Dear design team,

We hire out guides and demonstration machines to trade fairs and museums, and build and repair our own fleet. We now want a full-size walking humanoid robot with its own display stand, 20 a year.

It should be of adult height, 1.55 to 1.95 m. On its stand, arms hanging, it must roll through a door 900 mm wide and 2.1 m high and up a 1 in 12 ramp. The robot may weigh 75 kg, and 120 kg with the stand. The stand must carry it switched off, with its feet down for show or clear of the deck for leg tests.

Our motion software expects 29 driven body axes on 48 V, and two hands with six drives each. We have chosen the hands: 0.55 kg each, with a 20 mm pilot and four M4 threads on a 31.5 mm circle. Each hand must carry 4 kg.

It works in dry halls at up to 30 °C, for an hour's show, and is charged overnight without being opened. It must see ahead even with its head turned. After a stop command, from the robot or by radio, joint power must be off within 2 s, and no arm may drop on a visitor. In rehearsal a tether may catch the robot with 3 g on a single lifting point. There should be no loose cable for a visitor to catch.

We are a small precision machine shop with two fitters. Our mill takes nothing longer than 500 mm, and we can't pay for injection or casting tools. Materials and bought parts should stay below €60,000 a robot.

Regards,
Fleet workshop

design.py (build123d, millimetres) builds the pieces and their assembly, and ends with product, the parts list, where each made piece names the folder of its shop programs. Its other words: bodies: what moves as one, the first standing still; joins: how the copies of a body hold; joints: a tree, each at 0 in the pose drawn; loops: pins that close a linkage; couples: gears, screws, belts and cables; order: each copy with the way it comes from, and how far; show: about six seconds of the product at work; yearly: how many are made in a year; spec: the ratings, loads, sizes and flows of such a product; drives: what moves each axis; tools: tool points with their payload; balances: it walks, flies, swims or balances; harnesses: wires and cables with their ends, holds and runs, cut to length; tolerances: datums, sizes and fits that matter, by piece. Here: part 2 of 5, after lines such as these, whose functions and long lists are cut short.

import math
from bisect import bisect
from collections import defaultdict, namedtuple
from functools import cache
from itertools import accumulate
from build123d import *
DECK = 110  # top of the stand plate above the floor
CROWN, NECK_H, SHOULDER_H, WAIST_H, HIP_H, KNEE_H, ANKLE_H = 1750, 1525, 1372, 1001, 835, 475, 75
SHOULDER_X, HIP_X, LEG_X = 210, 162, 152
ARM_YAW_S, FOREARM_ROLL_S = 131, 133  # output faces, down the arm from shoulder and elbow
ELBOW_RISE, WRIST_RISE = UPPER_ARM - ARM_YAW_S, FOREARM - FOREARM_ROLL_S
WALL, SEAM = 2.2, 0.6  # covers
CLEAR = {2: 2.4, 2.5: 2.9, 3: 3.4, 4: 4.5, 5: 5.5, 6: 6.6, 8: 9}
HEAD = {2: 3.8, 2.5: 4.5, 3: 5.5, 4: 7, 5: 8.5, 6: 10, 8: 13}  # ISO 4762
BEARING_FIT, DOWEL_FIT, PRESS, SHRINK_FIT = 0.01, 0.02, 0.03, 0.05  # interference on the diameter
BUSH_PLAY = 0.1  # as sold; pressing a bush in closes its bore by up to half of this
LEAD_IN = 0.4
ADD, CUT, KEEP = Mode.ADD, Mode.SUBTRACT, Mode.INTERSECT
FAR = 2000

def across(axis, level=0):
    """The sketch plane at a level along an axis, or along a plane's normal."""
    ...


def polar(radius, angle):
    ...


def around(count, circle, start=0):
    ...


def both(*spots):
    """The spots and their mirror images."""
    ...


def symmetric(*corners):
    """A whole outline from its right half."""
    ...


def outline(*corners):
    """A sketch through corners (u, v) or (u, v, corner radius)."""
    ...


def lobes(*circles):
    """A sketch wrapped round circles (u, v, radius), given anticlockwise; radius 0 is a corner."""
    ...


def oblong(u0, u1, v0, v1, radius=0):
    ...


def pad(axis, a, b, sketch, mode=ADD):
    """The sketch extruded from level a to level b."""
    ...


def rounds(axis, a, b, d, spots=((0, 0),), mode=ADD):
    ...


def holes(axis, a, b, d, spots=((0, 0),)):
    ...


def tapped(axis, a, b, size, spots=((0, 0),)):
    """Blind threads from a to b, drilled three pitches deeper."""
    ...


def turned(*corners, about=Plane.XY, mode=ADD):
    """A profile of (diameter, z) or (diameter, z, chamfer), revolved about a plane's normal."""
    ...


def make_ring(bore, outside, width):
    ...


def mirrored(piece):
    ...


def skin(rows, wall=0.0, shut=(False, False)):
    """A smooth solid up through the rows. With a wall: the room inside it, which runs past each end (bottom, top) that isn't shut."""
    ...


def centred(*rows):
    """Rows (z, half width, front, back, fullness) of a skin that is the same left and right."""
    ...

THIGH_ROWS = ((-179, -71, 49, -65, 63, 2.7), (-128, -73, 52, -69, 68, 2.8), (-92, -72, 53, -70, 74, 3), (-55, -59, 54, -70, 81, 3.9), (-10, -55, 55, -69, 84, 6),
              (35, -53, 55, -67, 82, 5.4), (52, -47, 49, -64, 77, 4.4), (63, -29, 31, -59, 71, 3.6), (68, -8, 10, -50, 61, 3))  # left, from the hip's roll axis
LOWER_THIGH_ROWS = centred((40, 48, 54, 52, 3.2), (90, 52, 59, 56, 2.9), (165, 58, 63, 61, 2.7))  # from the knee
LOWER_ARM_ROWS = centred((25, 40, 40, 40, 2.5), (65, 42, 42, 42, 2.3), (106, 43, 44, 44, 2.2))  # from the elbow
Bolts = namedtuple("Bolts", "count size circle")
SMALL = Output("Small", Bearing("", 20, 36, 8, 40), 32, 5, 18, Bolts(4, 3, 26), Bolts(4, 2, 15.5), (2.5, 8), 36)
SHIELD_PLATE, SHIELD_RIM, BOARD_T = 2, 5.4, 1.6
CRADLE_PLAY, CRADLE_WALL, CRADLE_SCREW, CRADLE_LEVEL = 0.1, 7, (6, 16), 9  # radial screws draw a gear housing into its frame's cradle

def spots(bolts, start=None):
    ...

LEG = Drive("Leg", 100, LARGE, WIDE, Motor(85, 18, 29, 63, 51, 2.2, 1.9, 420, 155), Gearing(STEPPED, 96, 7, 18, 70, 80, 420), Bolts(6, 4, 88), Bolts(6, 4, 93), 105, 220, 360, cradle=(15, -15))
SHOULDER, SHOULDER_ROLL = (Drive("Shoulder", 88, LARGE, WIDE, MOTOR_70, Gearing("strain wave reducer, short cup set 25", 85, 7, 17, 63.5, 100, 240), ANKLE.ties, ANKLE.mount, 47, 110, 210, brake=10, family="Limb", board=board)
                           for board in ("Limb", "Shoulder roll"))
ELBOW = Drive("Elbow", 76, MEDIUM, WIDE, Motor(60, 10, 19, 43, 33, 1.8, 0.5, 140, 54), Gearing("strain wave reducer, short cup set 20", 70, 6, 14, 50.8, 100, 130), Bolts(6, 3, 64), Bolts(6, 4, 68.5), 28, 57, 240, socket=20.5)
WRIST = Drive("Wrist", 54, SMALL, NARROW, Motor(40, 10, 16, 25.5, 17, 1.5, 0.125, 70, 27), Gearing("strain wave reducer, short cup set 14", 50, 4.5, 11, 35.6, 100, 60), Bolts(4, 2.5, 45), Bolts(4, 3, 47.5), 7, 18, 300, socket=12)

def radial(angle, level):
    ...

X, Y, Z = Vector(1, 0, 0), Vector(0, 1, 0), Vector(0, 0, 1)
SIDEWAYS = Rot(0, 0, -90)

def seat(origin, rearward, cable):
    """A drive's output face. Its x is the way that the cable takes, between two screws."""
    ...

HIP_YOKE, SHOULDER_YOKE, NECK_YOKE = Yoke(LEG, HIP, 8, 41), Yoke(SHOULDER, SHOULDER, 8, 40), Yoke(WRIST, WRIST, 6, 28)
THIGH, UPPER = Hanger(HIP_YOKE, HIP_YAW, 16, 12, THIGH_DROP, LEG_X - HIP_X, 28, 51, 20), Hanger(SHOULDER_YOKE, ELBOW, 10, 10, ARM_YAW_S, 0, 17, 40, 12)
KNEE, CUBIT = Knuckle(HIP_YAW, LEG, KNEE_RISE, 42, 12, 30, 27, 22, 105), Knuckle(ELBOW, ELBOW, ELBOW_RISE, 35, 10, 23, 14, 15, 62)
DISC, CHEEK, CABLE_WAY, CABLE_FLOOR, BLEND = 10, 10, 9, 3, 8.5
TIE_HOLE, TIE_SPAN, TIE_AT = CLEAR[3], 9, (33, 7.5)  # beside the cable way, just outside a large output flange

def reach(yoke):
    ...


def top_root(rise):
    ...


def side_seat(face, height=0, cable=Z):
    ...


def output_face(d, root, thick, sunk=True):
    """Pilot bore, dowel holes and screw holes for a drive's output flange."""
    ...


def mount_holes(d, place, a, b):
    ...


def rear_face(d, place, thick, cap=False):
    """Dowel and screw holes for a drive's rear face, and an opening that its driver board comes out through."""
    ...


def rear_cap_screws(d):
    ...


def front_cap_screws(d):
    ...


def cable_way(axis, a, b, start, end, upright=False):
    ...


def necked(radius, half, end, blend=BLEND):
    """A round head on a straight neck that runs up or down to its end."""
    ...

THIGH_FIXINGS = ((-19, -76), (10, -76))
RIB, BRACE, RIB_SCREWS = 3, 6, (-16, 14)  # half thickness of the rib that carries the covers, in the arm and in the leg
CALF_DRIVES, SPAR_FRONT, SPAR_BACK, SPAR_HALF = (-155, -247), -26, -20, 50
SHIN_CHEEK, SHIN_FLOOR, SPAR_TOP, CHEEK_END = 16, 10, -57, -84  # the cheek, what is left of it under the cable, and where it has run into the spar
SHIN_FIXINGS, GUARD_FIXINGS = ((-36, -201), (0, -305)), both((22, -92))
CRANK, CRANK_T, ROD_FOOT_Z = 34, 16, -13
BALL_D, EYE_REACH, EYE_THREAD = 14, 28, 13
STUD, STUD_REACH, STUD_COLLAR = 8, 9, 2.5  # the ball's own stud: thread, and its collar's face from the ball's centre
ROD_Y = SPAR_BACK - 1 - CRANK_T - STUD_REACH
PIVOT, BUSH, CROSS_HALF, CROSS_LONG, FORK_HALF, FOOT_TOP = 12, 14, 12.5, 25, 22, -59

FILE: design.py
def make_rod_eye():
    with BuildPart() as eye:
        rounds("y", -3.3, 3.3, 19)
        turned((0, -8), (6, -8), (9.5, -15), (9.5, -23), (0, -23))
        with BuildSketch(Plane.XY.offset(-EYE_REACH)):
            RegularPolygon(5, 6, major_radius=False)
        extrude(amount=5)
        Sphere(BALL_D / 2 + 0.03, rotation=(90, 0, 0), mode=CUT)
        holes("z", -EYE_REACH, EYE_THREAD - EYE_REACH, 6)
    return eye.part


def make_nut(size, flats, high):
    with BuildPart() as nut:
        with BuildSketch():
            RegularPolygon(flats / 2, 6, major_radius=False)
        extrude(amount=high)
        holes("z", 0, high, size)
    return nut.part


def make_rod_ball():
    with BuildPart() as ball:
        Sphere(BALL_D / 2, rotation=(90, 0, 0))
        rounds("y", 0, STUD_REACH, 8.4)
        with BuildSketch(across("y", STUD_REACH)):
            RegularPolygon(6, 6, major_radius=False)
        extrude(amount=STUD_COLLAR)
        rounds("y", STUD_REACH, STUD_REACH + STUD, STUD)
    return ball.part


def make_ankle_cross():
    with BuildPart() as cross:
        pad("y", -CROSS_LONG, CROSS_LONG, oblong(-CROSS_HALF, CROSS_HALF, -12, 12, 2))
        holes("x", -CROSS_HALF, CROSS_HALF, BUSH)
        holes("y", -CROSS_LONG, CROSS_LONG, BUSH)
    return cross.part


def make_bush():
    with BuildPart() as bush:
        turned((PIVOT + BUSH_PLAY, 1), (20, 1), (20, 0), (BUSH + SHRINK_FIT, 0), (BUSH + SHRINK_FIT, -11, 0.4), (PIVOT + BUSH_PLAY, -11))
    return bush.part


@cache
def make_dowel(d, length, puller=0):
    """Ground to m6; puller: the thread at z = 0 that it is drawn out by."""
    with BuildPart() as pin:
        turned((0, 0), (d + 0.01, 0, d / 12), (d + 0.01, length, d / 12), (0, length))
        if puller:
            holes("z", 0, 2 * puller, puller)
    return pin.part


HEEL_BLOCK, TOE_BLOCK, FOOT_SCREWS, SHOE_SCREWS = 40, -54, both((17, 33), (17, -38)), (*both((26, -105)), (0, 68))


def make_ankle_bracket():
    half, gap = CRANK - STUD_REACH, CROSS_LONG + 1.1
    with BuildPart() as bracket:
        pad("y", TOE_BLOCK, HEEL_BLOCK, lobes((0, 0, 13), (-half, -6, 0), (-half, FOOT_TOP, 0), (half, FOOT_TOP, 0), (half, -6, 0)))
        pad("x", -half, half, oblong(-gap, gap, FOOT_TOP + 8, 40, 10), CUT)
        holes("y", TOE_BLOCK, HEEL_BLOCK, PIVOT - PRESS)
        holes("y", TOE_BLOCK, HEEL_BLOCK, 18, [(0, -31)])
        for side in (1, -1):
            tapped("x", side * half, side * (half - STUD - 2), STUD, [(ROD_Y, ROD_FOOT_Z)])
        tapped("z", FOOT_TOP, FOOT_TOP + 14, 6, FOOT_SCREWS)
    return bracket.part


def footprint(inset):
    return lobes((14, 48, 32 - inset), (-14, 48, 32 - inset), (-12, -40, 41 - inset), (-9, -131, 35 - inset), (9, -131, 35 - inset), (12, -40, 41 - inset))


def make_foot_plate():
    with BuildPart() as plate:
        pad("z", FOOT_TOP - 10, FOOT_TOP, footprint(6))
        pad("z", FOOT_TOP - 6, FOOT_TOP, oblong(-17, 17, -148, -66, 10), CUT)
        holes("z", FOOT_TOP - 10, FOOT_TOP, CLEAR[6], FOOT_SCREWS)
        holes("z", FOOT_TOP - 10, FOOT_TOP - 3.5, 11, FOOT_SCREWS)
        holes("z", FOOT_TOP - 10, FOOT_TOP, CLEAR[3], SHOE_SCREWS)
        holes("z", FOOT_TOP - 10, FOOT_TOP - 3.5, 6.5, SHOE_SCREWS)
    return plate.part


def make_sole():
    with BuildPart() as sole:
        pad("z", 0, 6, footprint(0))
        holes("z", 0, 6, 11, FOOT_SCREWS)
        holes("z", 0, 6, 6.5, SHOE_SCREWS)
    return sole.part


FOREARM_RING, FOREARM_LUG, FOREARM_FIXINGS = 10, 4, both((32.5, -82))
FOREARM_SEAT = seat((0, 0, -FOREARM_ROLL_S), Z, -X)


def make_forearm_frame():
    root, inner, level = side_seat(CUBIT.face, cable=-Z), -CUBIT.face, WRIST.length - FOREARM_ROLL_S
    with BuildPart() as frame:
        pad("x", inner - CHEEK, -28, necked(26, 14, level))
        pad("y", -30, 30, outline((inner - CHEEK, 30), (inner - CHEEK, -36), (-37, -52, 20), (-37, level), (-28, level), (-28, -39.5), (inner, -39.5), (inner, 30)), KEEP)
        pad("z", level, level + FOREARM_RING, SIDEWAYS * necked(WRIST.radius, 14, -37))
        pad("z", level, level + FOREARM_RING, lobes((0, 0, WRIST.radius), (37, -FOREARM_LUG, 0), (37, FOREARM_LUG, 0)))
        for side in (1, -1):
            pad("z", level - 10, level, oblong(side * 28, side * 37, -FOREARM_LUG, FOREARM_LUG))
        output_face(ELBOW, root, CHEEK)
        holes(root, 0, -CHEEK, 3, front_cap_screws(ELBOW))
        rear_face(WRIST, FOREARM_SEAT, FOREARM_RING)
        cable_way(root, -CABLE_FLOOR, -CHEEK, 0, 50)
        cable_way(root, 8, -CHEEK, 41, 66)
        holes("y", -FOREARM_LUG, FOREARM_LUG, CLEAR[3], FOREARM_FIXINGS)
    return frame.part


PITCH_DRIVE, PITCH_FACE, WRIST_TOP, WRIST_RING, WRIST_CRANK, WRIST_PIN, WRIST_BUSH = 88, 27, 8, 6, 18, 6, 8
WRIST_EYE = (7, 5)  # width and wall of the eye round the pitch drive
PIN_HEAD, PIN_THREAD, PIN_KEY = 1.2, (4, 5.3), (3, 2.5)  # a wrist pin's head; size and length of its thread, and of its hexagon socket
GIMBAL_HALF, GIMBAL_RING, GIMBAL_TIE, TINE, BRIDGE = 33.5, 5, 7, 4, (-14, 3, 52, 60)
CUFF_FIXINGS, WRIST_FRONT, HAND_FACE, HAND_BOLTS = both((14, 56)), 30, -42, Bolts(4, 4, 31.5)  # the hand's flange has a pilot of 20
GIMBAL_SEAT, HAND_ROOT = seat((0, -WRIST_FRONT, 0), Y, X), seat((0, -WRIST_FRONT, 0), Y, -Z)


def make_wrist_fork():
    """A cage round the pitch drive: the link's force goes from the near tine straight into the eye that holds the gear housing."""
    back, (y0, y1, low, high), tine = WRIST.length - PITCH_FACE, BRIDGE, GIMBAL_HALF + 0.2
    outer, under, front = back + WRIST_RING, WRIST_RISE - WRIST_TOP, 1 - PITCH_FACE
    inner, eye = front + WRIST_EYE[0], (0, PITCH_DRIVE, WRIST.radius + WRIST_EYE[1])
    with BuildPart() as fork:
        pad("x", -tine - TINE, tine + TINE, lobes((0, 0, 6.5), (y1, low, 0), (y1, high, 0), (y0, high, 0), (y0, low, 0)))
        pad("y", -30, 30, oblong(-tine, tine, -20, low, 6.5), CUT)
        pad("z", under, WRIST_RISE, SIDEWAYS * necked(18, 14, outer))
        pad("x", back, outer, Pos(0, PITCH_DRIVE) * necked(WRIST.radius, 14, under - PITCH_DRIVE))
        pad("x", back, outer, lobes((0, PITCH_DRIVE, WRIST.radius), (y0, low, 0), (y1, low, 0)))
        pad("z", under, WRIST_RISE, oblong(front, 0, -18, 18))
        pad("x", front, inner, lobes(eye, (18, WRIST_RISE, 0), (-18, WRIST_RISE, 0), eye, (y0 - 3.2, low + 0.5, -3.2), (y0, low, 0), (y1, low, 0), (y1 + 3.2, low + 0.5, -3.2)))
        with BuildPart():  # the window's round corners
            pad("z", high, PITCH_DRIVE, oblong(inner, back, y0, y1))
            pad("z", PITCH_DRIVE, under, oblong(inner, 0, -18, 18))
            pad("z", PITCH_DRIVE, under, oblong(0, back, -14, 14))
            pad("y", -30, 30, oblong(inner, back, high, under, 6.5), CUT)
        holes("x", front, back, WRIST.outside + CRADLE_PLAY, [(0, PITCH_DRIVE)])
        output_face(WRIST, top_root(WRIST_RISE), WRIST_TOP + 1, sunk=False)
        rear_face(WRIST, side_seat(PITCH_FACE, PITCH_DRIVE), WRIST_RING)
        cable_way("z", under, WRIST_RISE, 0, outer + 10)
        cable_way("x", back + CABLE_FLOOR, outer, PITCH_DRIVE, WRIST_RISE + 10, upright=True)
        holes("x", -50, 50, WRIST_BUSH)
        holes("z", low, high, 4, spots(SMALL.bolts)[2:])  # for the key of the two screws behind the bridge
        holes("y", y0, y1, CLEAR[3], CUFF_FIXINGS)
    return fork.part


def make_wrist_crank():
    thick = GIMBAL_HALF - PITCH_FACE
    with BuildPart() as crank:
        pad("z", 0, -thick, lobes((0, 0, 17.5), (WRIST_CRANK, 0, 5.5)))
        output_face(WRIST, Plane.XY, thick)
        holes("z", 0, -thick, PIN_THREAD[0], [(WRIST_CRANK, 0)])
    return crank.part


def make_wrist_link():
    with BuildPart() as link:
        pad("z", 0, TINE, lobes((0, 0, 6.5), (PITCH_DRIVE / 2, -404.5, -400), (PITCH_DRIVE, 0, 6.5), (PITCH_DRIVE / 2, 404.5, -400)))
        holes("z", 0, TINE, WRIST_BUSH, [(0, 0), (PITCH_DRIVE, 0)])
    return link.part


def make_wrist_pin():
    """A low-headed shoulder screw: its shoulder seats on gimbal or crank, and leaves the bush 0.3 of end play."""
    (size, length), shoulder, floor = PIN_THREAD, -TINE - 0.3, PIN_HEAD - PIN_KEY[1]
    with BuildPart() as pin:
        turned((0, PIN_HEAD), (8.5, PIN_HEAD, 0.6), (8.5, 0), (WRIST_PIN, 0), (WRIST_PIN, shoulder, 0.1), (3.1, shoulder), (3.1, shoulder - 1.1), (size, shoulder - 1.1), (size, shoulder - length, 0.45), (0, shoulder - length))
        with BuildSketch(Plane.XY.offset(PIN_HEAD)):
            RegularPolygon(PIN_KEY[0] / 2, 6, major_radius=False)
        extrude(amount=-PIN_KEY[1], mode=CUT)
        turned((0, floor), (PIN_KEY[0] - 0.1, floor), (0, floor - 0.3 * PIN_KEY[0]), mode=CUT)
    return pin.part


def make_wrist_gimbal():
    back, half = WRIST.length - WRIST_FRONT, GIMBAL_HALF
    with BuildPart() as gimbal:
        for side, root in ((1, 7), (-1, 12)):  # the link works on the wider arm
            pad("y", back, back + GIMBAL_RING, SIDEWAYS * necked(WRIST.radius, root, side * half, 6.5))
            pad("x", side * 28, side * half, lobes((0, 0, 7), (WRIST_CRANK, -root, 0), (back + GIMBAL_RING, -root, 0), (back + GIMBAL_RING, root, 0), (WRIST_CRANK, root, 0)))
        rear_face(WRIST, GIMBAL_SEAT, GIMBAL_RING, cap=True)
        pad("x", half - 1.4, half, oblong(GIMBAL_TIE - 2.25, GIMBAL_TIE + 2.25, -10, 10), CUT)  # a cable tie lies here, clear of the fork
        holes("x", 28, half, 4, [(GIMBAL_TIE, 2)])
        holes("x", -half, half, PIN_THREAD[0])
        holes("x", -half, -28, PIN_THREAD[0], [(WRIST_CRANK, 0)])
    return gimbal.part


HAND_CHEEK, HAND_PLATE, HAND_TIE = 7, 6, -20


def make_hand_bracket():
    outer = -WRIST_FRONT - HAND_CHEEK
    with BuildPart() as bracket:
        pad("y", -WRIST_FRONT, outer, lobes((0, 0, 17.5), (-17.5, HAND_FACE, 0), (17.5, HAND_FACE, 0)))
        pad("z", HAND_FACE, HAND_FACE + HAND_PLATE, necked(27, 17.5, outer))
        output_face(WRIST, HAND_ROOT, HAND_CHEEK)
        holes(HAND_ROOT, 0, -HAND_CHEEK, 3, front_cap_screws(WRIST))
        cable_way(HAND_ROOT, -CABLE_FLOOR, -HAND_CHEEK, 0, 30)
        cable_way(HAND_ROOT, 0, -HAND_CHEEK, 22, 35)
        holes("z", HAND_FACE, HAND_FACE + HAND_PLATE, 20)
        holes("z", HAND_FACE, HAND_FACE + HAND_PLATE, CLEAR[4], spots(HAND_BOLTS))
        holes("z", HAND_FACE, HAND_FACE + HAND_PLATE, TIE_HOLE, both((TIE_SPAN / 2, HAND_TIE)))
        pad("z", HAND_FACE, HAND_FACE + 2, oblong(-8.5, 8.5, HAND_TIE - 3.5, HAND_TIE + 3.5, 3.2), CUT)  # a cable tie lies here, clear of the hand
    return bracket.part


FACE_FRONT, FACE_BACK, EYE_LEVEL, HEAD_FIXINGS, CAMERA_SCREW = -50, -45, 125, both((22, 56), (22, 178)), 22.5


def make_head_frame():
    root = side_seat(NECK_YOKE.front)
    with BuildPart() as frame:
        pad("x", -NECK_YOKE.front - 7, -NECK_YOKE.front, outline((-17.5, -17.5, 17.4), (17.5, -17.5, 17.4), (17.5, 50, 30), (FACE_BACK, 100, 9), (FACE_BACK, 112), (FACE_FRONT, 112), (FACE_FRONT, 50), (-17.5, 50, 10)))
        pad("y", FACE_FRONT, FACE_BACK, symmetric((NECK_YOKE.front + 7, 50), (NECK_YOKE.front + 7, 185, 10)))
        for low, high in ((66, 108), (142, 168)):
            pad("y", FACE_FRONT, FACE_BACK, oblong(-20, 20, low, high, 9), CUT)
        output_face(WRIST, root, 7)
        cable_way(root, -CABLE_FLOOR, -7, 0, 45)
        cable_way(root, 0, -7, 34, 54)
        holes("y", FACE_FRONT, FACE_BACK, 20, [(0, EYE_LEVEL)])
        holes("y", FACE_FRONT, FACE_BACK, CLEAR[3], [*HEAD_FIXINGS, *both((CAMERA_SCREW, EYE_LEVEL))])
    return frame.part


# ---------------------------------------------------------------- Pelvis (from the hip axis) and torso frame (from the sole)
HIP_FACE = HIP_X - reach(HIP_YOKE)
PELVIS_T, PELVIS_WEB, PELVIS_LONG, PELVIS_LOW, HORN_TOP, WAIST_T = HIP_FACE - LEG.length, 8, 84, -52, WAIST_H - 1 - HIP_H, 8
HIP_SEAT, WAIST_SEAT = seat((HIP_FACE, 0, 0), -X, (0, *polar(1, 30))), seat((0, 0, WAIST_H - HIP_H), -Z, X)
PELVIS_BOLTS, HORN_SCREWS, SADDLE_SCREWS = ((68, 18), (60.5, 100)), both((10, 60.5), (10, -60.5)), both((10, 68), (10, -68))
PELVIS_COVER_SCREWS, IMU_AT = both((10, 2), (10, -20)), (-68, -12)
IMU_SCREWS = [(IMU_AT[0], IMU_AT[1] + dz) for dz in (-15, 15)]
WEB_TOP, FEED_TIE_Z, IMU_TIE_Y = 56, 60, 38  # under the waist a leg's feed is tied to an ear on the web, and the inertial unit's cable to the web's edge
FEED_TIE, IMU_TIE_X = (11, 45), 37  # over the waist each is tied to the torso base, between two holes


def make_pelvis_half():
    with BuildPart() as half:
        pad("x", 0, PELVIS_T, symmetric((PELVIS_LONG, PELVIS_LOW, 6), (PELVIS_LONG, 30, 10), (69, 60, 20), (69, HORN_TOP), (52, HORN_TOP), (52, WEB_TOP, 9),
                                        (15, WEB_TOP, 9), (8, FEED_TIE_Z + 4, 3)))
        pad("x", 0, PELVIS_T - PELVIS_WEB, oblong(-52, 52, -60, 70), CUT)
        rear_face(LEG, HIP_SEAT, PELVIS_WEB)
        holes("x", 0, PELVIS_T, 6, PELVIS_BOLTS)
        holes("x", 0, PELVIS_T, CLEAR[6], [(-y, z) for y, z in PELVIS_BOLTS])
        tapped("z", HORN_TOP, HORN_TOP - 15, 6, HORN_SCREWS[::2])
        tapped("z", PELVIS_LOW, PELVIS_LOW + 15, 8, SADDLE_SCREWS[::2])
        for side in (1, -1):
            tapped("y", side * PELVIS_LONG, side * (PELVIS_LONG - 7), 3, PELVIS_COVER_SCREWS[::2])
        tapped("x", PELVIS_T, PELVIS_T - 7, 3, IMU_SCREWS)
        holes("x", 0, PELVIS_T, TIE_HOLE, both((TIE_SPAN / 2, FEED_TIE_Z), (IMU_TIE_Y, WEB_TOP - 6)))
    return half.part


def make_waist_plate():
    with BuildPart() as plate:
        pad("z", HORN_TOP, HORN_TOP + WAIST_T, lobes((0, 0, 53), (14, 63, 6), (-14, 63, 6), (0, 0, 53), (-14, -63, 6), (14, -63, 6)))
        holes(WAIST_SEAT, 1, -10, 66)
        mount_holes(LEG, WAIST_SEAT, 1, -10)
        holes("z", HORN_TOP, HORN_TOP + WAIST_T, CLEAR[6], HORN_SCREWS)
    return plate.part


SHOULDER_FACE = SHOULDER_X - reach(SHOULDER_YOKE)
SPINE_X, SPINE_T, SPINE_Y, SPINE_LOW, PANEL_T = SHOULDER_FACE - SHOULDER.length, 8, 70, 1024, 3
NECK_FACE = NECK_H - reach(NECK_YOKE)
SPINE_HIGH, COLLAR_SCREWS = NECK_FACE - WRIST.length - SPINE_T, {half: both((82, 25 * half)) for half in (-1, 1)}
COAX_TIE_X = -36
LIFT_X, LIFT_FLANGE, LIFT_BOLTS = 95, (40, 8), Bolts(4, 5, 29)
LIFT_SCREWS = both(*((LIFT_X + x, y) for x, y in spots(LIFT_BOLTS)))
TORSO_ROOT, SHOULDER_SEAT, NECK_SEAT = seat((0, 0, WAIST_H), -Z, Y), seat((SHOULDER_FACE, 0, SHOULDER_H), -X, -Z), seat((0, 0, NECK_FACE), -Z, Y)
SPINE_MID = SPINE_X - SPINE_T / 2
BASE_SCREWS, TOP_SCREWS = both(*((SPINE_MID, y) for y in (-52, 0, 52))), both(*((SPINE_MID, y) for y in (-40, 40)))
PANEL_SCREWS = both(*((SPINE_MID, z) for z in (1046, 1150, 1326)))
BATTERY_LOW, BATTERY_HIGH, BATTERY_SCREWS = 1060, 1245, both((50, 1075), (55, 1230))
SHELF_PIN, SHELF_Y = (5, 20), 56  # the battery slides in on four pins
SHELF_PINS = both((SHELF_Y, BATTERY_LOW - SHELF_PIN[0] / 2))
RESISTOR_Y, RESISTOR_SCREWS, THERMAL_SWITCH = -50, ((19.85, 10.7), (-19.85, -10.7)), (8, 0, 17)  # the last is where the switch's leads leave it
COMPUTER_Z, COMPUTER_SCREWS = 1170, both((38, 1115), (38, 1225))
SIDE_SCREWS, SHOULDER_COVER_SCREWS = both((52, 1098), (52, 1245)), [(52, 1300), (-63, 1346), *both((48, 1419))]
CARRIER_LEVELS, CARRIER_X, FLANK_SCREWS, SLOT_H = (1065, 1268), 79.5, ((98, 1085), (97, 1285)), 1306
BACK_SCREWS = (both((52, 1046), (52, 1244)), both((52, 1268), (52, 1330)))
FAN_X, STOP_H, POD_SCREWS = 95, 1352, both((26, 1330))
CONTROLS = {"Power button": -32, "Stop button": 0, "Charge socket": 32}
POWER_BOARD, POWER_Z, STANDOFF = (120, 150), 1135, 6
POWER_SCREWS = both((55, -70), (55, 0), (55, 70))


def make_torso_base():
    with BuildPart() as base:
        pad("z", SPINE_LOW - 10, SPINE_LOW, oblong(-SPINE_X, SPINE_X, -SPINE_Y, SPINE_Y, 4))
        rounds("z", WAIST_H, SPINE_LOW, 63)
        output_face(LEG, TORSO_ROOT, SPINE_LOW - WAIST_H)
        holes("z", WAIST_H, SPINE_LOW, CLEAR[5], BASE_SCREWS)
        holes("z", WAIST_H, SPINE_LOW, 30, both((40, 44), (40, -44)))
        holes("z", WAIST_H, SPINE_LOW, 3, [(x, RESISTOR_Y + y) for x, y in RESISTOR_SCREWS])
        for aside in (TIE_SPAN / 2, -TIE_SPAN / 2):
            holes("z", WAIST_H, SPINE_LOW, TIE_HOLE, [*both((FEED_TIE[0] + aside, FEED_TIE[1])), (IMU_TIE_X, aside)])
    return base.part


def make_spine_plate():
    inner = SPINE_X - SPINE_T
    with BuildPart() as spine:
        pad("x", inner, SPINE_X, symmetric((SPINE_Y, SPINE_LOW), (SPINE_Y, 1375, 20), (52, SPINE_HIGH)))
        for low, high in ((1048, 1102), (1128, 1212), (1240, 1312)):
            pad("x", inner, SPINE_X, oblong(-42, 42, low, high, 14), CUT)
        rear_face(SHOULDER, SHOULDER_SEAT, SPINE_T)
        holes("x", inner, SPINE_X, CLEAR[5], BATTERY_SCREWS)
        holes("x", inner, SPINE_X, SHELF_PIN[0] - DOWEL_FIT, SHELF_PINS)
        holes("x", inner, SPINE_X, 3, [*COMPUTER_SCREWS, *SIDE_SCREWS, *both(*SHOULDER_COVER_SCREWS[:3])])  # one pattern for the left and the right
        tapped("z", SPINE_LOW, SPINE_LOW + 12, 5, BASE_SCREWS[::2])
        tapped("z", SPINE_HIGH, SPINE_HIGH - 10, 5, TOP_SCREWS[::2])
        for side in (1, -1):
            tapped("y", side * SPINE_Y, side * (SPINE_Y - 9), 4, PANEL_SCREWS[::2])
    return spine.part


def make_top_plate():
    tip = LIFT_X + LIFT_FLANGE[0] / 2
    with BuildPart() as plate:
        pad("z", SPINE_HIGH, SPINE_HIGH + SPINE_T, symmetric((76, -50, 6), (tip, -14, 12), (tip, 14, 12), (76, 50, 6)))
        rear_face(WRIST, NECK_SEAT, SPINE_T)
        holes("z", SPINE_HIGH, SPINE_HIGH + SPINE_T, CLEAR[5], TOP_SCREWS)
        holes("z", SPINE_HIGH, SPINE_HIGH + SPINE_T, LIFT_BOLTS.size, LIFT_SCREWS)
        holes("z", SPINE_HIGH, SPINE_HIGH + SPINE_T, 3, [*COLLAR_SCREWS[-1], *COLLAR_SCREWS[1]])
        holes("z", SPINE_HIGH, SPINE_HIGH + SPINE_T, TIE_HOLE, [(COAX_TIE_X, side * TIE_SPAN / 2) for side in (1, -1)])
    return plate.part


def make_front_panel():
    with BuildPart() as panel:
        pad("y", -SPINE_Y, -SPINE_Y - PANEL_T, oblong(-105, 105, 1036, 1338, 12))
        for low, high in ((1082, 1156), (1174, 1254)):
            pad("y", 0, -100, oblong(-52, 52, low, high, 14), CUT)
        holes("y", 0, -100, CLEAR[4], PANEL_SCREWS)
        holes("y", 0, -100, CLEAR[3], both(*FLANK_SCREWS, (CAMERA_SCREW, SLOT_H), *((CARRIER_X, z) for z in CARRIER_LEVELS)))
        holes("y", 0, -100, 20, [(0, SLOT_H)])
    return panel.part


def fan_screws(side):
    return [(side * FAN_X + x, COMPUTER_Z + z) for x, z in ((16, 16), (-16, -16))]


def make_back_panel():
    side = SPINE_X + 2
    ear = ((side, COMPUTER_Z - 26, 4), (FAN_X + 21, COMPUTER_Z - 22, 4), (FAN_X + 21, COMPUTER_Z + 22, 4), (side, COMPUTER_Z + 26, 4))
    with BuildPart() as panel:
        pad("y", SPINE_Y, SPINE_Y + PANEL_T, symmetric((40, 1057, 6), (40, 1036, 3), (side, 1036, 3), *ear, (side, STOP_H + 18, 3)))
        for _, z in (*SIDE_SCREWS[::2], SHOULDER_COVER_SCREWS[0]):  # the posts of the rear covers pass here
            holes("y", 0, 100, 24, both((side + 8, z)))
        holes("y", 0, 100, 22, [(x, STOP_H) for x in CONTROLS.values()])
        pad("y", 0, 100, oblong(-44, 44, 1250, 1318, 10), CUT)
        holes("y", 0, 100, 37, both((FAN_X, COMPUTER_Z)))
        holes("y", 0, 100, CLEAR[4], PANEL_SCREWS)
        holes("y", 0, 100, 3, [*BACK_SCREWS[0], *BACK_SCREWS[1], *POD_SCREWS, *fan_screws(1), *fan_screws(-1), *((x, POWER_Z + z) for x, z in POWER_SCREWS)])
    return panel.part


def make_power_board():
    with BuildPart() as board:
        pad("z", 0, BOARD_T, oblong(-POWER_BOARD[0] / 2, POWER_BOARD[0] / 2, -POWER_BOARD[1] / 2, POWER_BOARD[1] / 2))
        holes("z", 0, BOARD_T, 3.2, POWER_SCREWS)
    return board.part


# ---------------------------------------------------------------- Bought units in the trunk and head
def make_standoff():
    with BuildPart() as standoff:
        with BuildSketch():
            RegularPolygon(2.75, 6, major_radius=False)
        extrude(amount=STANDOFF)
        rounds("z", 0, -5, 3)
        holes("z", STANDOFF, 1, 3)
    return standoff.part


BATTERY_SOCKET = (0, 10, BATTERY_HIGH + 15)


def make_battery():
    """It is screwed to the left spine plate and clears the right one; two lugs stop it at the rear shelf pins."""
    half = SPINE_X - SPINE_T
    with BuildPart() as pack:
        pad("z", BATTERY_LOW, BATTERY_HIGH, oblong(1.5 - half, half, -64, 64, 4))
        pad("z", BATTERY_HIGH, BATTERY_HIGH + 24, oblong(-30, 30, -40, BATTERY_SOCKET[1], 3))  # cell management and outlet
        for side in (1, -1):
            pad("z", BATTERY_LOW, BATTERY_LOW - 5, oblong(side * 50, side * 60, SHELF_Y + SHELF_PIN[0] / 2 + 0.1, 64))
        holes("x", half, half - 10, 5, BATTERY_SCREWS)
    return pack.part


def make_brake_resistor():
    with BuildPart() as resistor:
        pad("x", -25, 25, symmetric((7.5, 0), (7.5, 15, 3)))
        pad("x", -THERMAL_SWITCH[0], THERMAL_SWITCH[0], symmetric((3.5, 15), (3.5, 19, 1)))
        for x, y in RESISTOR_SCREWS:
            pad("z", 0, 2, oblong(x - 5, x + 5, 0, y + math.copysign(3.5, y)))
        holes("z", 0, 2, 3.2, RESISTOR_SCREWS)
    return resistor.part


def make_computer():
    """Finned case on a foot plate; sockets on its upper and lower ends."""
    with BuildPart() as case:
        pad("x", 0, 2, oblong(-44, 44, -60, 60, 4))
        pad("x", 2, 24, oblong(-44, 44, -50, 50, 3))
        for z in range(-48, 49, 8):
            pad("x", 24, 38, oblong(-40, 40, z - 1, z + 1))
        rounds("z", -50, -76, 8, [(13, -13)])  # stub aerial
        holes("x", 0, 2, CLEAR[3], [(y, z - COMPUTER_Z) for y, z in COMPUTER_SCREWS])
    return case.part


def make_fan():
    with BuildPart() as fan:
        pad("y", 0, 10, oblong(-20, 20, -20, 20, 3))
        holes("y", 0, 10, 37)
        rounds("y", 0, 9, 18)
        for angle in range(0, 360, 60):
            pad("y", 1, 8, lobes((*polar(8, angle), 1), (*polar(18.5, angle + 30), 0.8)))
        holes("y", 0, 10, CLEAR[3], both((16, 16), (16, -16)))
    return fan.part


COAX_BOSS = 7


def make_camera(coax=False):
    """y = 0 is its back."""
    with BuildPart() as camera:
        pad("y", 0, -25, lobes((32.5, 0, 12.5), (-32.5, 0, 12.5)))
        holes("y", -24, -25, 9, [(x, 0) for x in (-32, -17, 8, 32)])
        holes("y", 0, -6, 3, both((CAMERA_SCREW, 0)))
        if coax:
            rounds("y", 0, COAX_BOSS, 12)
    return camera.part


def make_inertial_unit():
    with BuildPart() as unit:
        pad("x", 0, 2, oblong(-11, 11, -19, 19, 3))
        pad("x", 2, 13, oblong(-11, 11, -11, 11, 2))
        holes("x", 0, 2, CLEAR[3], [(0, -15), (0, 15)])
    return unit.part


# ---------------------------------------------------------------- Stop button, power button and charge socket, as sold
STOP_D = 16  # threaded body in the hole
STOP_COLLAR = 20  # collar diameter
STOP_COLLAR_H = 5  # collar height
STOP_HEAD = 30  # mushroom head diameter
STOP_HEAD_H = 14  # head height
STOP_RISE = 27  # head's top above the panel, without a key
STOP_TRAVEL = 4  # travel to the latch
STOP_KEY_D = 0  # lock barrel in the head, 0 for twist release
STOP_PANEL = 2  # panel thickness that it is drawn for
STOP_MAX_PANEL = 3.5  # thickest panel
STOP_NUT = 20  # fixing ring diameter
STOP_NUT_H = 4  # fixing ring height
STOP_DEEP = 28  # depth behind the panel's front, without solder tabs
STOP_BLOCK_W = 8.8  # width of one contact block
STOP_BLOCK_L = 17.8  # length of the contact blocks
STOP_BLOCKS = 2  # contact blocks side by side
STOP_SCREW = 0  # head of a terminal screw, turned from behind (0: solder tabs)
STOP_TERM_W = 2.8  # solder tab's width (0: screw terminals)
STOP_TERM_T = 0.5  # solder tab's thickness
STOP_TERM_L = 6  # solder tab's length
STOP_TERM_PITCH = STOP_BLOCK_L - 1.6 * STOP_TERM_W  # between the two tabs of a block


def make_stop_body():
    with BuildPart() as body:
        Cylinder(STOP_COLLAR / 2, STOP_COLLAR_H, align=(Align.CENTER, Align.CENTER, Align.MIN))
        fillet(body.edges().group_by(Axis.Z)[-1], 1.2)
        Cylinder(STOP_D / 2, STOP_MAX_PANEL + STOP_NUT_H + 2, rotation=(180, 0, 0), align=(Align.CENTER, Align.CENTER, Align.MIN))
        with Locations((0, 0, STOP_COLLAR_H)):
            Cylinder(0.41 * STOP_D + 0.15, 2 * STOP_TRAVEL + 2, mode=Mode.SUBTRACT)  # the head's stem slides here
    return body.part


def make_stop_head():
    with BuildPart() as head:
        with Locations((0, 0, STOP_RISE - STOP_HEAD_H / 2)):
            Cylinder(STOP_HEAD / 2, STOP_HEAD_H)
        fillet(head.edges().group_by(Axis.Z)[-1], 0.5 * STOP_HEAD_H)
        fillet(head.edges().group_by(Axis.Z)[0], 1.5)
        with Locations((0, 0, STOP_COLLAR_H - 0.8)):
            Cylinder(0.41 * STOP_D, STOP_RISE - STOP_COLLAR_H - 2, align=(Align.CENTER, Align.CENTER, Align.MIN))
        if STOP_KEY_D:
            with Locations((0, 0, STOP_RISE - 1)):
                Cylinder(STOP_KEY_D / 2, 5, align=(Align.CENTER, Align.CENTER, Align.MIN))
            with Locations((0, 0, STOP_RISE + 4)):
                Box(2, 0.55 * STOP_KEY_D, 6, mode=Mode.SUBTRACT)  # keyway
        else:
            with BuildSketch(Plane.XY.offset(STOP_RISE)):  # arrows that show the way to turn
                for a in (0, 120, 240):
                    SlotArc(CenterArc((0, 0), 0.19 * STOP_HEAD, a, 60), 0.035 * STOP_HEAD)
                    with Locations(Location((0.19 * STOP_HEAD * math.cos(math.radians(a)), 0.19 * STOP_HEAD * math.sin(math.radians(a)), 0), (0, 0, a + 30))):
                        RegularPolygon(0.07 * STOP_HEAD, 3)
            extrude(amount=-0.7, mode=Mode.SUBTRACT)
    return head.part


def make_stop_nut():
    with BuildPart() as nut:
        with Locations((0, 0, -STOP_PANEL - STOP_NUT_H / 2)):
            Cylinder(STOP_NUT / 2, STOP_NUT_H)
            with PolarLocations(STOP_NUT / 2, 12):
                Cylinder(0.05 * STOP_NUT, STOP_NUT_H, mode=Mode.SUBTRACT)
            Cylinder(STOP_D / 2, STOP_NUT_H, mode=Mode.SUBTRACT)
    return nut.part

def make_stop_contacts():
    top = -STOP_MAX_PANEL - STOP_NUT_H - 2
    with BuildPart() as contacts:
        with Locations((0, 0, top - 3)):
            Box(STOP_COLLAR, STOP_COLLAR, 6)  # coupling on the body's end
        fillet(contacts.edges().filter_by(Axis.Z), 2)
        with Locations((0, 0, (top - 6 - STOP_DEEP) / 2)):
            with GridLocations(STOP_BLOCK_W, 0, STOP_BLOCKS, 1):
                Box(STOP_BLOCK_W - 0.3, STOP_BLOCK_L, STOP_DEEP + top - 6)
        if STOP_SCREW:
            with GridLocations(STOP_BLOCK_W, STOP_BLOCK_L, STOP_BLOCKS, 2):
                with Locations((0, 0, 8 - STOP_DEEP)):
                    Box(4.5, 12, 4.5, mode=Mode.SUBTRACT)  # the wire goes in at the block's end
            with GridLocations(STOP_BLOCK_W, STOP_BLOCK_L - 10, STOP_BLOCKS, 2):
                with Locations((0, 0, -STOP_DEEP)):
                    Cylinder(STOP_SCREW / 2 + 0.5, 6, mode=Mode.SUBTRACT)
                with Locations((0, 0, 2.2 - STOP_DEEP)):
                    Cylinder(STOP_SCREW / 2, 2.4)  # terminal screw, sunk
                with Locations((0, 0, 1 - STOP_DEEP)):
                    Box(STOP_SCREW, 1, 1.6, mode=Mode.SUBTRACT)
        else:
            with Locations((0, 0, -STOP_DEEP - STOP_TERM_L / 2)):
                with GridLocations(STOP_BLOCK_W, STOP_TERM_PITCH, STOP_BLOCKS, 2):
                    Box(STOP_TERM_W, STOP_TERM_T, STOP_TERM_L)
    return contacts.part


PUSH_BARREL = 16  # barrel thread, major diameter
PUSH_HEAD = 18  # head diameter
PUSH_HEAD_H = 2  # head height
PUSH_BUTTON = 12  # button diameter
PUSH_RAISE = 0.3  # how far the button stands above the head
PUSH_TRAVEL = 2.5  # button travel
PUSH_THREAD_L = 15  # threaded length behind the panel's front
PUSH_DEPTH = 26  # depth behind the panel's front, without the tabs
PUSH_TABS = [[-4.0, 0], [0, 0], [4.0, 0]]  # tabs' places, x and y
PUSH_TAB_L = 7  # tab length
PUSH_NUT = 18  # nut across flats
PUSH_PANEL = 2  # panel thickness for which the nut is drawn
PUSH_RING = []  # diameter of the light ring, on lit sizes


def make_push_body():
    with BuildPart() as body:
        with Locations((0, 0, PUSH_HEAD_H / 2)):
            Cylinder(PUSH_HEAD / 2, PUSH_HEAD_H)
        chamfer(body.edges().sort_by(Axis.Z)[-1], 0.8)
        with Locations((0, 0, -PUSH_THREAD_L / 2)):
            Cylinder(PUSH_BARREL / 2, PUSH_THREAD_L)
        with Locations((0, 0, -PUSH_DEPTH / 2)):
            Cylinder(PUSH_BARREL / 2 - 1, PUSH_DEPTH)  # plastic switch block
        with Locations(*[(x, y, -PUSH_DEPTH - PUSH_TAB_L / 2) for x, y in PUSH_TABS]):
            Box(0.5, 2.2 if PUSH_BARREL < 14 else 2.8, PUSH_TAB_L)
        with Locations(*[Location((x, y, -PUSH_DEPTH - PUSH_TAB_L + 2), (0, 90, 0)) for x, y in PUSH_TABS]):
            Cylinder(0.6, 1, mode=Mode.SUBTRACT)
        for ring in PUSH_RING:  # light ring round the button
            with Locations((0, 0, PUSH_HEAD_H)):
                Cylinder(ring / 2, 0.5, mode=Mode.SUBTRACT)
        with Locations((0, 0, PUSH_HEAD_H - 2.6 - PUSH_TRAVEL)):
            Cylinder(PUSH_BUTTON / 2 + 0.1, 9, align=(Align.CENTER, Align.CENTER, Align.MIN), mode=Mode.SUBTRACT)
    return body.part


def make_push_button():
    with BuildPart() as button:
        with Locations((0, 0, PUSH_HEAD_H - 2.5)):
            Cylinder(PUSH_BUTTON / 2, 2.5 + PUSH_RAISE, align=(Align.CENTER, Align.CENTER, Align.MIN))
        fillet(button.edges().sort_by(Axis.Z)[-1], 0.25)
    return button.part


def make_push_nut():
    with BuildPart() as nut:
        with BuildSketch(Plane.XY.offset(-PUSH_PANEL)):
            RegularPolygon(PUSH_NUT / 2, 6, major_radius=False)
            Circle(PUSH_BARREL / 2 + 0.04, mode=Mode.SUBTRACT)
        extrude(amount=-3)
    return nut.part


CHARGE_RING = 2  # pins on the circle
CHARGE_MID = 0  # pins in the middle, 0 or 1
CHARGE_PC = 7.6  # pins' circle
CHARGE_PIND = 2  # pin diameter
CHARGE_THREAD = 16  # thread, pitch 1 mm
CHARGE_FRONT = 11.5  # from the panel's back to the front end
CHARGE_FLANGE = 19  # flange diameter
CHARGE_FT = 2.5  # flange thickness
CHARGE_REAR = 16  # diameter behind the flange
CHARGE_BACK = 7.5  # from the panel's back to the insert's end
CHARGE_CUP = 4.5  # length of the solder cups
CHARGE_L = 23.5  # length overall
CHARGE_INSIDE = 13.2  # bore for the plug
CHARGE_NUT = 18  # nut across flats
CHARGE_NUTT = 2  # nut thickness


def make_charge_shell():
    with BuildPart() as shell:
        with BuildSketch(Plane.XY.offset(-CHARGE_BACK)):
            Circle(CHARGE_REAR / 2)
        extrude(amount=CHARGE_BACK)
        with BuildSketch(Plane.XY.offset(-CHARGE_FT)):
            Circle(CHARGE_FLANGE / 2)
        extrude(amount=CHARGE_FT)
        with BuildSketch():
            Circle(CHARGE_THREAD / 2)
        extrude(amount=CHARGE_FRONT)
        chamfer(shell.faces().sort_by(Axis.Z)[-1].edges(), 0.4)
        Cylinder(CHARGE_INSIDE / 2, 3 * CHARGE_L, mode=Mode.SUBTRACT)
        with Locations((0, CHARGE_INSIDE / 2, 0)):  # the slot for the plug's key
            Box(2.2, 1.2, CHARGE_FRONT + 1, align=(Align.CENTER, Align.CENTER, Align.MIN), mode=Mode.SUBTRACT)
    return shell.part


def make_charge_insert():
    with BuildPart() as insert:
        with Locations((0, 0, -CHARGE_BACK)):
            Cylinder(CHARGE_INSIDE / 2 - 0.03, CHARGE_BACK + 1, align=(Align.CENTER, Align.CENTER, Align.MIN))
        with PolarLocations(CHARGE_PC / 2, CHARGE_RING, start_angle=90 + 180 / CHARGE_RING):
            Cylinder(CHARGE_PIND / 2 + 0.03, 3 * CHARGE_L, mode=Mode.SUBTRACT)
        if CHARGE_MID:
            Cylinder(CHARGE_PIND / 2 + 0.03, 3 * CHARGE_L, mode=Mode.SUBTRACT)
    return insert.part


def make_charge_pins():
    with BuildPart() as pins:
        with BuildSketch(Plane.XY.offset(-CHARGE_BACK - CHARGE_CUP)) as ends:
            with PolarLocations(CHARGE_PC / 2, CHARGE_RING, start_angle=90 + 180 / CHARGE_RING):
                Circle(CHARGE_PIND / 2)
            if CHARGE_MID:
                Circle(CHARGE_PIND / 2)
        extrude(amount=CHARGE_L - 2)
        chamfer(pins.faces().group_by(Axis.Z)[-1].edges(), 0.2 * CHARGE_PIND)
        with BuildSketch(Plane.XY.offset(-CHARGE_BACK - CHARGE_CUP)):  # hollow ends for the solder
            with PolarLocations(CHARGE_PC / 2, CHARGE_RING, start_angle=90 + 180 / CHARGE_RING):
                Circle(0.32 * CHARGE_PIND)
            if CHARGE_MID:
                Circle(0.32 * CHARGE_PIND)
        extrude(amount=CHARGE_CUP - 0.5, mode=Mode.SUBTRACT)
    return pins.part


def make_charge_nut():
    with BuildPart() as nut:
        with BuildSketch(Plane.XY.offset(2)):
            RegularPolygon(CHARGE_NUT / 2, 6, major_radius=False)
            Circle(CHARGE_THREAD / 2 + 0.04, mode=Mode.SUBTRACT)
        extrude(amount=CHARGE_NUTT)
    return nut.part


# ---------------------------------------------------------------- Bought hands (the left one: from its flange, palm toward -y, thumb at +x)
PALM_ROWS = centred((-143, 41, 10, 14, 4.5), (-124, 43, 16, 20, 4), (-85, 41, 22, 25, 3), (-55, 32, 24, 25, 2.4), (-36, 23, 22, 22, 2))
KNUCKLE, FINGERS, FINGER_W = (2, -135), {"index": (29.4, 1), "middle": (9.8, 1), "ring": (-9.8, 1), "little": (-29.4, 0.85)}, 17
THUMB_AT, THUMB_OUT = (22, -14, -78), 21
HAND_PILOT = 3  # the hand's socket lies flush in its top


@cache
def make_palm(side):
    x, y, z = THUMB_AT
    with BuildPart() as palm:
        add(skin(PALM_ROWS))
        turned((0, HAND_PILOT), (19.95, HAND_PILOT, LEAD_IN), (19.95, 0), (60, 0, 1), (60, -7), (53, -14), (53, -22), (50, -23), (53, -24), (53, -32), (50, -33), (52, -34), (50, -42), (0, -42))
        pad("x", -8, 8, oblong(15, 32, -56, -40, 3))  # a lug on the back of the wrist
        holes("z", 0, -8, HAND_BOLTS.size, spots(HAND_BOLTS))
        for angle in range(20, 360, 45):  # sunk screw heads round the wrist's collar
            turned((0, 25), (2, 25), (2, 26), (4, 26), (4, 24.5), (5, 24.5), (5, 28), (0, 28), about=radial(angle, -18), mode=CUT)
        for u, _ in FINGERS.values():
            pad("x", u - FINGER_W / 2 - 0.2, u + FINGER_W / 2 + 0.2, oblong(-30, 30, -160, KNUCKLE[1] + 11), CUT)
        rounds("x", -39.5, 39.5, 4, [KNUCKLE])
        pad("z", z - 13.2, z + 13.2, lobes((x, y, 12), (x - 14, -50, 0), (60, -50, 0), (60, y + 14, 0)), CUT)
        rounds("z", z - 15, z + 15, 5, [(x, y)])
    return palm.part if side > 0 else mirrored(palm.part)


@cache
def make_digit(joints, width):
    """Phalanges between joints (y, z, radius); the links that curl the outer ones are inside"""
    with BuildPart() as digit:
        for k, pair in enumerate(zip(joints, joints[1:])):
            with BuildPart() as bone:
                pad("x", k * 0.6 - width / 2, width / 2 - k * 0.6, lobes(*((y, z, r - 0.4 * k) for y, z, r in pair)))
                fillet(bone.edges().filter_by(Axis.X, reverse=True), 4)
        holes("x", -width, width, 4.1)
    return digit.part


def make_finger(size):
    return make_digit(tuple((y * size, z * size, r) for y, z, r in ((0, 0, 10), (0, -42, 9.5), (-13, -64, 9), (-32, -75, 8.5))), FINGER_W)


def make_thumb():
    return make_digit(((0, 0, 10), (-4, -46, 12), (2, -72, 11), (10, -92, 9.5)), 20)


def make_thumb_base():
    with BuildPart() as base:
        rounds("z", -13, 13, 20)
        pad("x", -13, 13, lobes((-THUMB_OUT, 0, 7), (-7, -9, 0), (-7, 9, 0)))
        pad("x", -10.2, 10.2, oblong(-40, -9.5, -20, 20), CUT)
        rounds("x", -12, 12, 4, [(-THUMB_OUT, 0)])
        holes("z", -13, 13, 5.1)
    return base.part


# ---------------------------------------------------------------- Display stand (from the floor)
PLATE_D, PLATE_T, PLATE_Y, POST_Y = 620, 10, -25, 150
CASTORS, CASTOR_TRAIL, CASTOR_WHEEL = around(5, 520, -90), 30, 75
FLANGE_D, FLANGE_BOLTS, POST, POST_TOP, SLIDE, SLIDE_LOW = 146, Bolts(8, 8, 122), (55, 4.5), 682, (45, 4), 420
SADDLE_T, PIN_LEVELS, PIN_D, SOCKET, GUSSET = 12, (490, 613), 12, (60, 2.4, 116), (28, 110, 6)
SLIDE_TOP = DECK + HIP_H + PELVIS_LOW - SADDLE_T


def make_stand_plate():
    with BuildPart() as plate:
        rounds("z", 0, PLATE_T, PLATE_D)
        holes("z", 0, PLATE_T, 10, CASTORS)
        holes("z", 0, PLATE_T, FLANGE_BOLTS.size, [(x, y + POST_Y - PLATE_Y) for x, y in spots(FLANGE_BOLTS)])
    return plate.part


def make_post_flange():
    with BuildPart() as flange:
        rounds("z", 0, PLATE_T, FLANGE_D)
        holes("z", 0, PLATE_T, 30)
        holes("z", 0, PLATE_T, CLEAR[8], spots(FLANGE_BOLTS))
    return flange.part


def make_tube(section, low, high):
    lifts = (0, 40) if section is SLIDE else (0,)  # at the second setting the feet hang free
    with BuildPart() as tube:
        add(make_ring(section[0] - 2 * section[1], section[0], high - low))
        holes("x", -50, 50, PIN_D + 0.2, [(0, z - low - lift) for z in PIN_LEVELS for lift in lifts])
    return tube.part


def make_post_socket():
    return make_ring(SOCKET[0] - 2 * SOCKET[1], SOCKET[0], SOCKET[2])


def make_gusset():
    wide, high, thick = GUSSET
    with BuildPart() as gusset:
        pad("z", 0, thick, outline((8, 0), (wide, 0), (wide, 5), (3, high), (0, high), (0, 8)))
    return gusset.part


def make_saddle():
    with BuildPart() as saddle:
        pad("z", 0, SADDLE_T, lobes((0, POST_Y, 30), (-16, -75, 6), (16, -75, 6)))
        holes("z", 0, SADDLE_T, CLEAR[8], SADDLE_SCREWS)
    return saddle.part


def make_locking_pin():
    with BuildPart() as pin:
        turned((0, -18), (16, -18, 2), (16, 0), (PIN_D, 0), (PIN_D, 100, 2), (0, 100))
        holes("x", -10, 10, 3.2, [(0, 85)])
    return pin.part


def make_pin_clip():
    with BuildPart() as clip:
        rounds("z", -12, 12, 3.2)
        with Locations((0, 0, 17)):
            Torus(5.5, 1.5, rotation=(0, 90, 0))
    return clip.part


def make_castor_head():
    with BuildPart() as head:
        turned((0, PLATE_T), (10, PLATE_T), (10, 0), (48, 0, 2), (48, -7), (12, -7), (12, -17.2), (18, -17.2), (18, -20), (0, -20))
    return head.part


def make_castor_fork():
    axle = (CASTOR_TRAIL, PLATE_T - DECK + CASTOR_WHEEL / 2)
    with BuildPart() as fork:
        turned((12.1, -7.1), (66, -7.1, 3), (66, -17), (12.1, -17))
        for side in (1, -1):
            pad("y", side * 23, side * 26, lobes((*axle, 12), (38, -14, 0), (-20, -14, 0)))
        pad("y", -23, 23, outline((24, -14), (24, -17), (58, -24), (84, -34), (84, -30), (60, -20)))  # brake pedal
        rounds("y", -33, 33, 10, [axle])
    return fork.part


def make_castor_wheel():
    with BuildPart() as wheel:
        turned((10.1, -22.8), (22, -22.8), (22, -10), (54, -10), (56, -17), (CASTOR_WHEEL, -17, 4), (CASTOR_WHEEL, 17, 4), (56, 17), (54, 10), (22, 10), (22, 22.8), (10.1, 22.8), about=Plane.XZ)
    return wheel.part


# ---------------------------------------------------------------- Covers, cut from the skins. A form is a link's solid, smaller all round by a wall
EVERYWHERE = oblong(-FAR, FAR, -FAR, FAR)
POST_FLOOR, CAP_FLOOR, PILOT, RELIEF = 3, 3.6, 2.3, 0.9


def posts(axis, level, side, where, room, d=8.6):
    """Posts from a level out to the cover's wall."""
    with BuildPart(mode=Mode.PRIVATE) as stubs:
        rounds(axis, level, level + side * 250, d, where)
        add(room, mode=KEEP)
    add(stubs.part)


def screw_posts(axis, level, side, where, room):
    posts(axis, level, side, where, room)
    holes(axis, level, level + side * 250, CLEAR[3], where)
    holes(axis, level + side * POST_FLOOR, level + side * 250, 6.2, where)


def blind_posts(axis, level, side, where, room, deep=11):
    posts(axis, level, side, where, room, 7.6)
    holes(axis, level, level + side * deep, PILOT, where)


def make_half(shell, form, fixings, side, split=2):
    """Front (-1) or rear (1) half of a shell. Fixings are (x, z, front, back): screws come from behind and draw both halves onto the frame between."""
    with BuildPart() as half:
        add(shell)
        pad("y", split + side * SEAM / 2, side * FAR, EVERYWHERE, KEEP)
        for faces in sorted({f[2:] for f in fixings}):
            (screw_posts if side > 0 else blind_posts)("y", faces[side > 0], side, [f for f in fixings if f[2:] == faces], form(WALL / 2))
    return half.part


def faceted(rows, wall, angle, up, front):
    """A skin with a flat where the limb folds: it leaves the joint's axis at an angle to the limb."""
    y, z = polar(500, 90 - angle)
    shift = -(wall + 0.8) / math.cos(math.radians(angle))
    with BuildPart() as form:
        add(skin(rows, wall))
        pad("x", -100, 100, outline(*((-front * u, up * v) for u, v in ((shift, 0), (y + shift, z), (500, 0)))), CUT)
    return form.part


def hollow(form):
    add(form(0))
    add(form(WALL), mode=CUT)


def sink(axis, a, b, sketch, floor):
    """A groove or a sunk panel in a cover's face, down to a solid inside it."""
    with BuildPart(mode=Mode.PRIVATE) as recess:
        pad(axis, a, b, sketch)
        add(floor, mode=CUT)
    add(recess.part, mode=CUT)


# Joint caps
Cap = namedtuple("Cap", "drive ring high top")
KNEE_CAP, ELBOW_CAP = Cap(LEG, KNEE.ring, 15, 84), Cap(ELBOW, CUBIT.ring, 8, 66)
SHOULDER_CAP, WRIST_CAP = Cap(SHOULDER, SHOULDER_YOKE.plate, 18, 80), Cap(WRIST, GIMBAL_RING, 11, 42)
Lid = namedtuple("Lid", "drive cheek outside high top half")
KNEE_LID, ELBOW_LID = Lid(LEG, SHIN_CHEEK, 98, 6, 80, 34), Lid(ELBOW, CHEEK, 76, 6, 62, 27)
SHOULDER_LID, WRIST_LID = Lid(SHOULDER, UPPER.cheek, 89, 8, 85, 33), Lid(WRIST, HAND_CHEEK, 52, 5, 44, 18)


def make_rear_cap(cap):
    """Over a drive's plugs; z = 0 lies on the frame's ring."""
    d, room = cap.drive, cap.drive.mount.circle - 10
    with BuildPart() as part:
        turned((0, 0), (d.outside, 0), (d.outside, cap.high / 2), (cap.top, cap.high), (0, cap.high))
        fillet(part.edges().filter_by(GeomType.CIRCLE).filter_by_position(Axis.Z, 1, FAR), 4)
        turned((0, 0), (room, 0), (room, cap.high - 1.6, 3), (0, cap.high - 1.6), mode=CUT)
        cable_way("z", 0, cap.high / 2, 0, d.radius + (5 if d is WRIST else -2))
        holes("z", 0, cap.high, CLEAR[3], rear_cap_screws(d))
        holes("z", CAP_FLOOR, cap.high, 7.8, rear_cap_screws(d))
        for x, y in spots(d.mount):
            pad("z", 0, cap.high, lobes((x, y, HEAD[d.mount.size] / 2 + 0.4), (1.3 * x, 1.3 * y, 5)), CUT)
    return part.part


def make_lid(lid):
    """Over the cheek on a drive's output; z = 0 is the output face."""
    top, where = -lid.cheek - lid.high, front_cap_screws(lid.drive)
    with BuildPart() as part:
        turned((0, -0.5), (lid.outside, -0.5), (lid.outside, top + min(lid.high - 1, (lid.outside - lid.top) / 2)), (lid.top, top), (0, top))
        fillet(part.edges().filter_by(GeomType.CIRCLE).filter_by_position(Axis.Z, -FAR, -1), 2.5)
        holes("z", 0, -lid.cheek, lid.outside - 2 * WALL)
        pad("z", 0, -lid.cheek, oblong(0, 60, -lid.half, lid.half), CUT)
        pad("z", 0, top + 2, lobes((0, 0, lid.drive.output.pilot / 2), (lid.top / 2 - 6, 0, 5)), CUT)
        holes("z", 0, top, CLEAR[3], where)
        holes("z", -lid.cheek - POST_FLOOR, top, 6.2, where)
    return part.part


# Legs
THIGH_SCREWS = (*((x, z, -HIP_YOKE.front - THIGH.cheek, -HIP_YOKE.front) for x, z in THIGH_FIXINGS), *((THIGH.aside + x, -150, 2, 2) for x in (-51, 51)))
LOWER_THIGH_SCREWS, LOWER_ARM_SCREWS = (tuple((x, link.rib, -half, half) for x in RIB_SCREWS) for link, half in ((KNEE, BRACE), (CUBIT, RIB)))
SHIN_SCREWS, GUARD_SCREWS = (tuple((x, z, SPAR_FRONT, SPAR_BACK) for x, z in where) for where in (SHIN_FIXINGS, GUARD_FIXINGS))
THIGH_SEAM, THIGH_NECK, HIP_ROLL = -128, 107, (-36, 32)
SHIN_BORDER, TOE_CAP, WELT, INSTEP = 8, -128, -58, (27, -112, -72)


def thigh_form(wall):
    return skin(THIGH_ROWS, wall, (False, True))


@cache
def thigh_shell():
    with BuildPart() as shell:
        hollow(thigh_form)
        sink("z", THIGH_SEAM - 0.7, THIGH_SEAM + 0.7, EVERYWHERE, thigh_form(RELIEF))
        pad("y", -52, 63, outline((0, 0), polar(100, 102), (-100, 80), (-100, -66), (-25, -66)), CUT)  # the hip yoke swings here
        holes(Plane.YZ.rotated((0, -HIP_ROLL[1], 0)), -40, -150, LEG.outside + 3)  # and the pitch drive here
    return shell.part


@cache
def make_thigh_cover(side, half):
    return make_half(thigh_shell(), thigh_form, THIGH_SCREWS, half) if side > 0 else mirrored(make_thigh_cover(1, half))


@cache
def lower_thigh_form(wall):
    return faceted(LOWER_THIGH_ROWS, wall, 27, 1, -1)


@cache
def lower_arm_form(wall):
    return faceted(LOWER_ARM_ROWS, wall, 25, 1, 1)
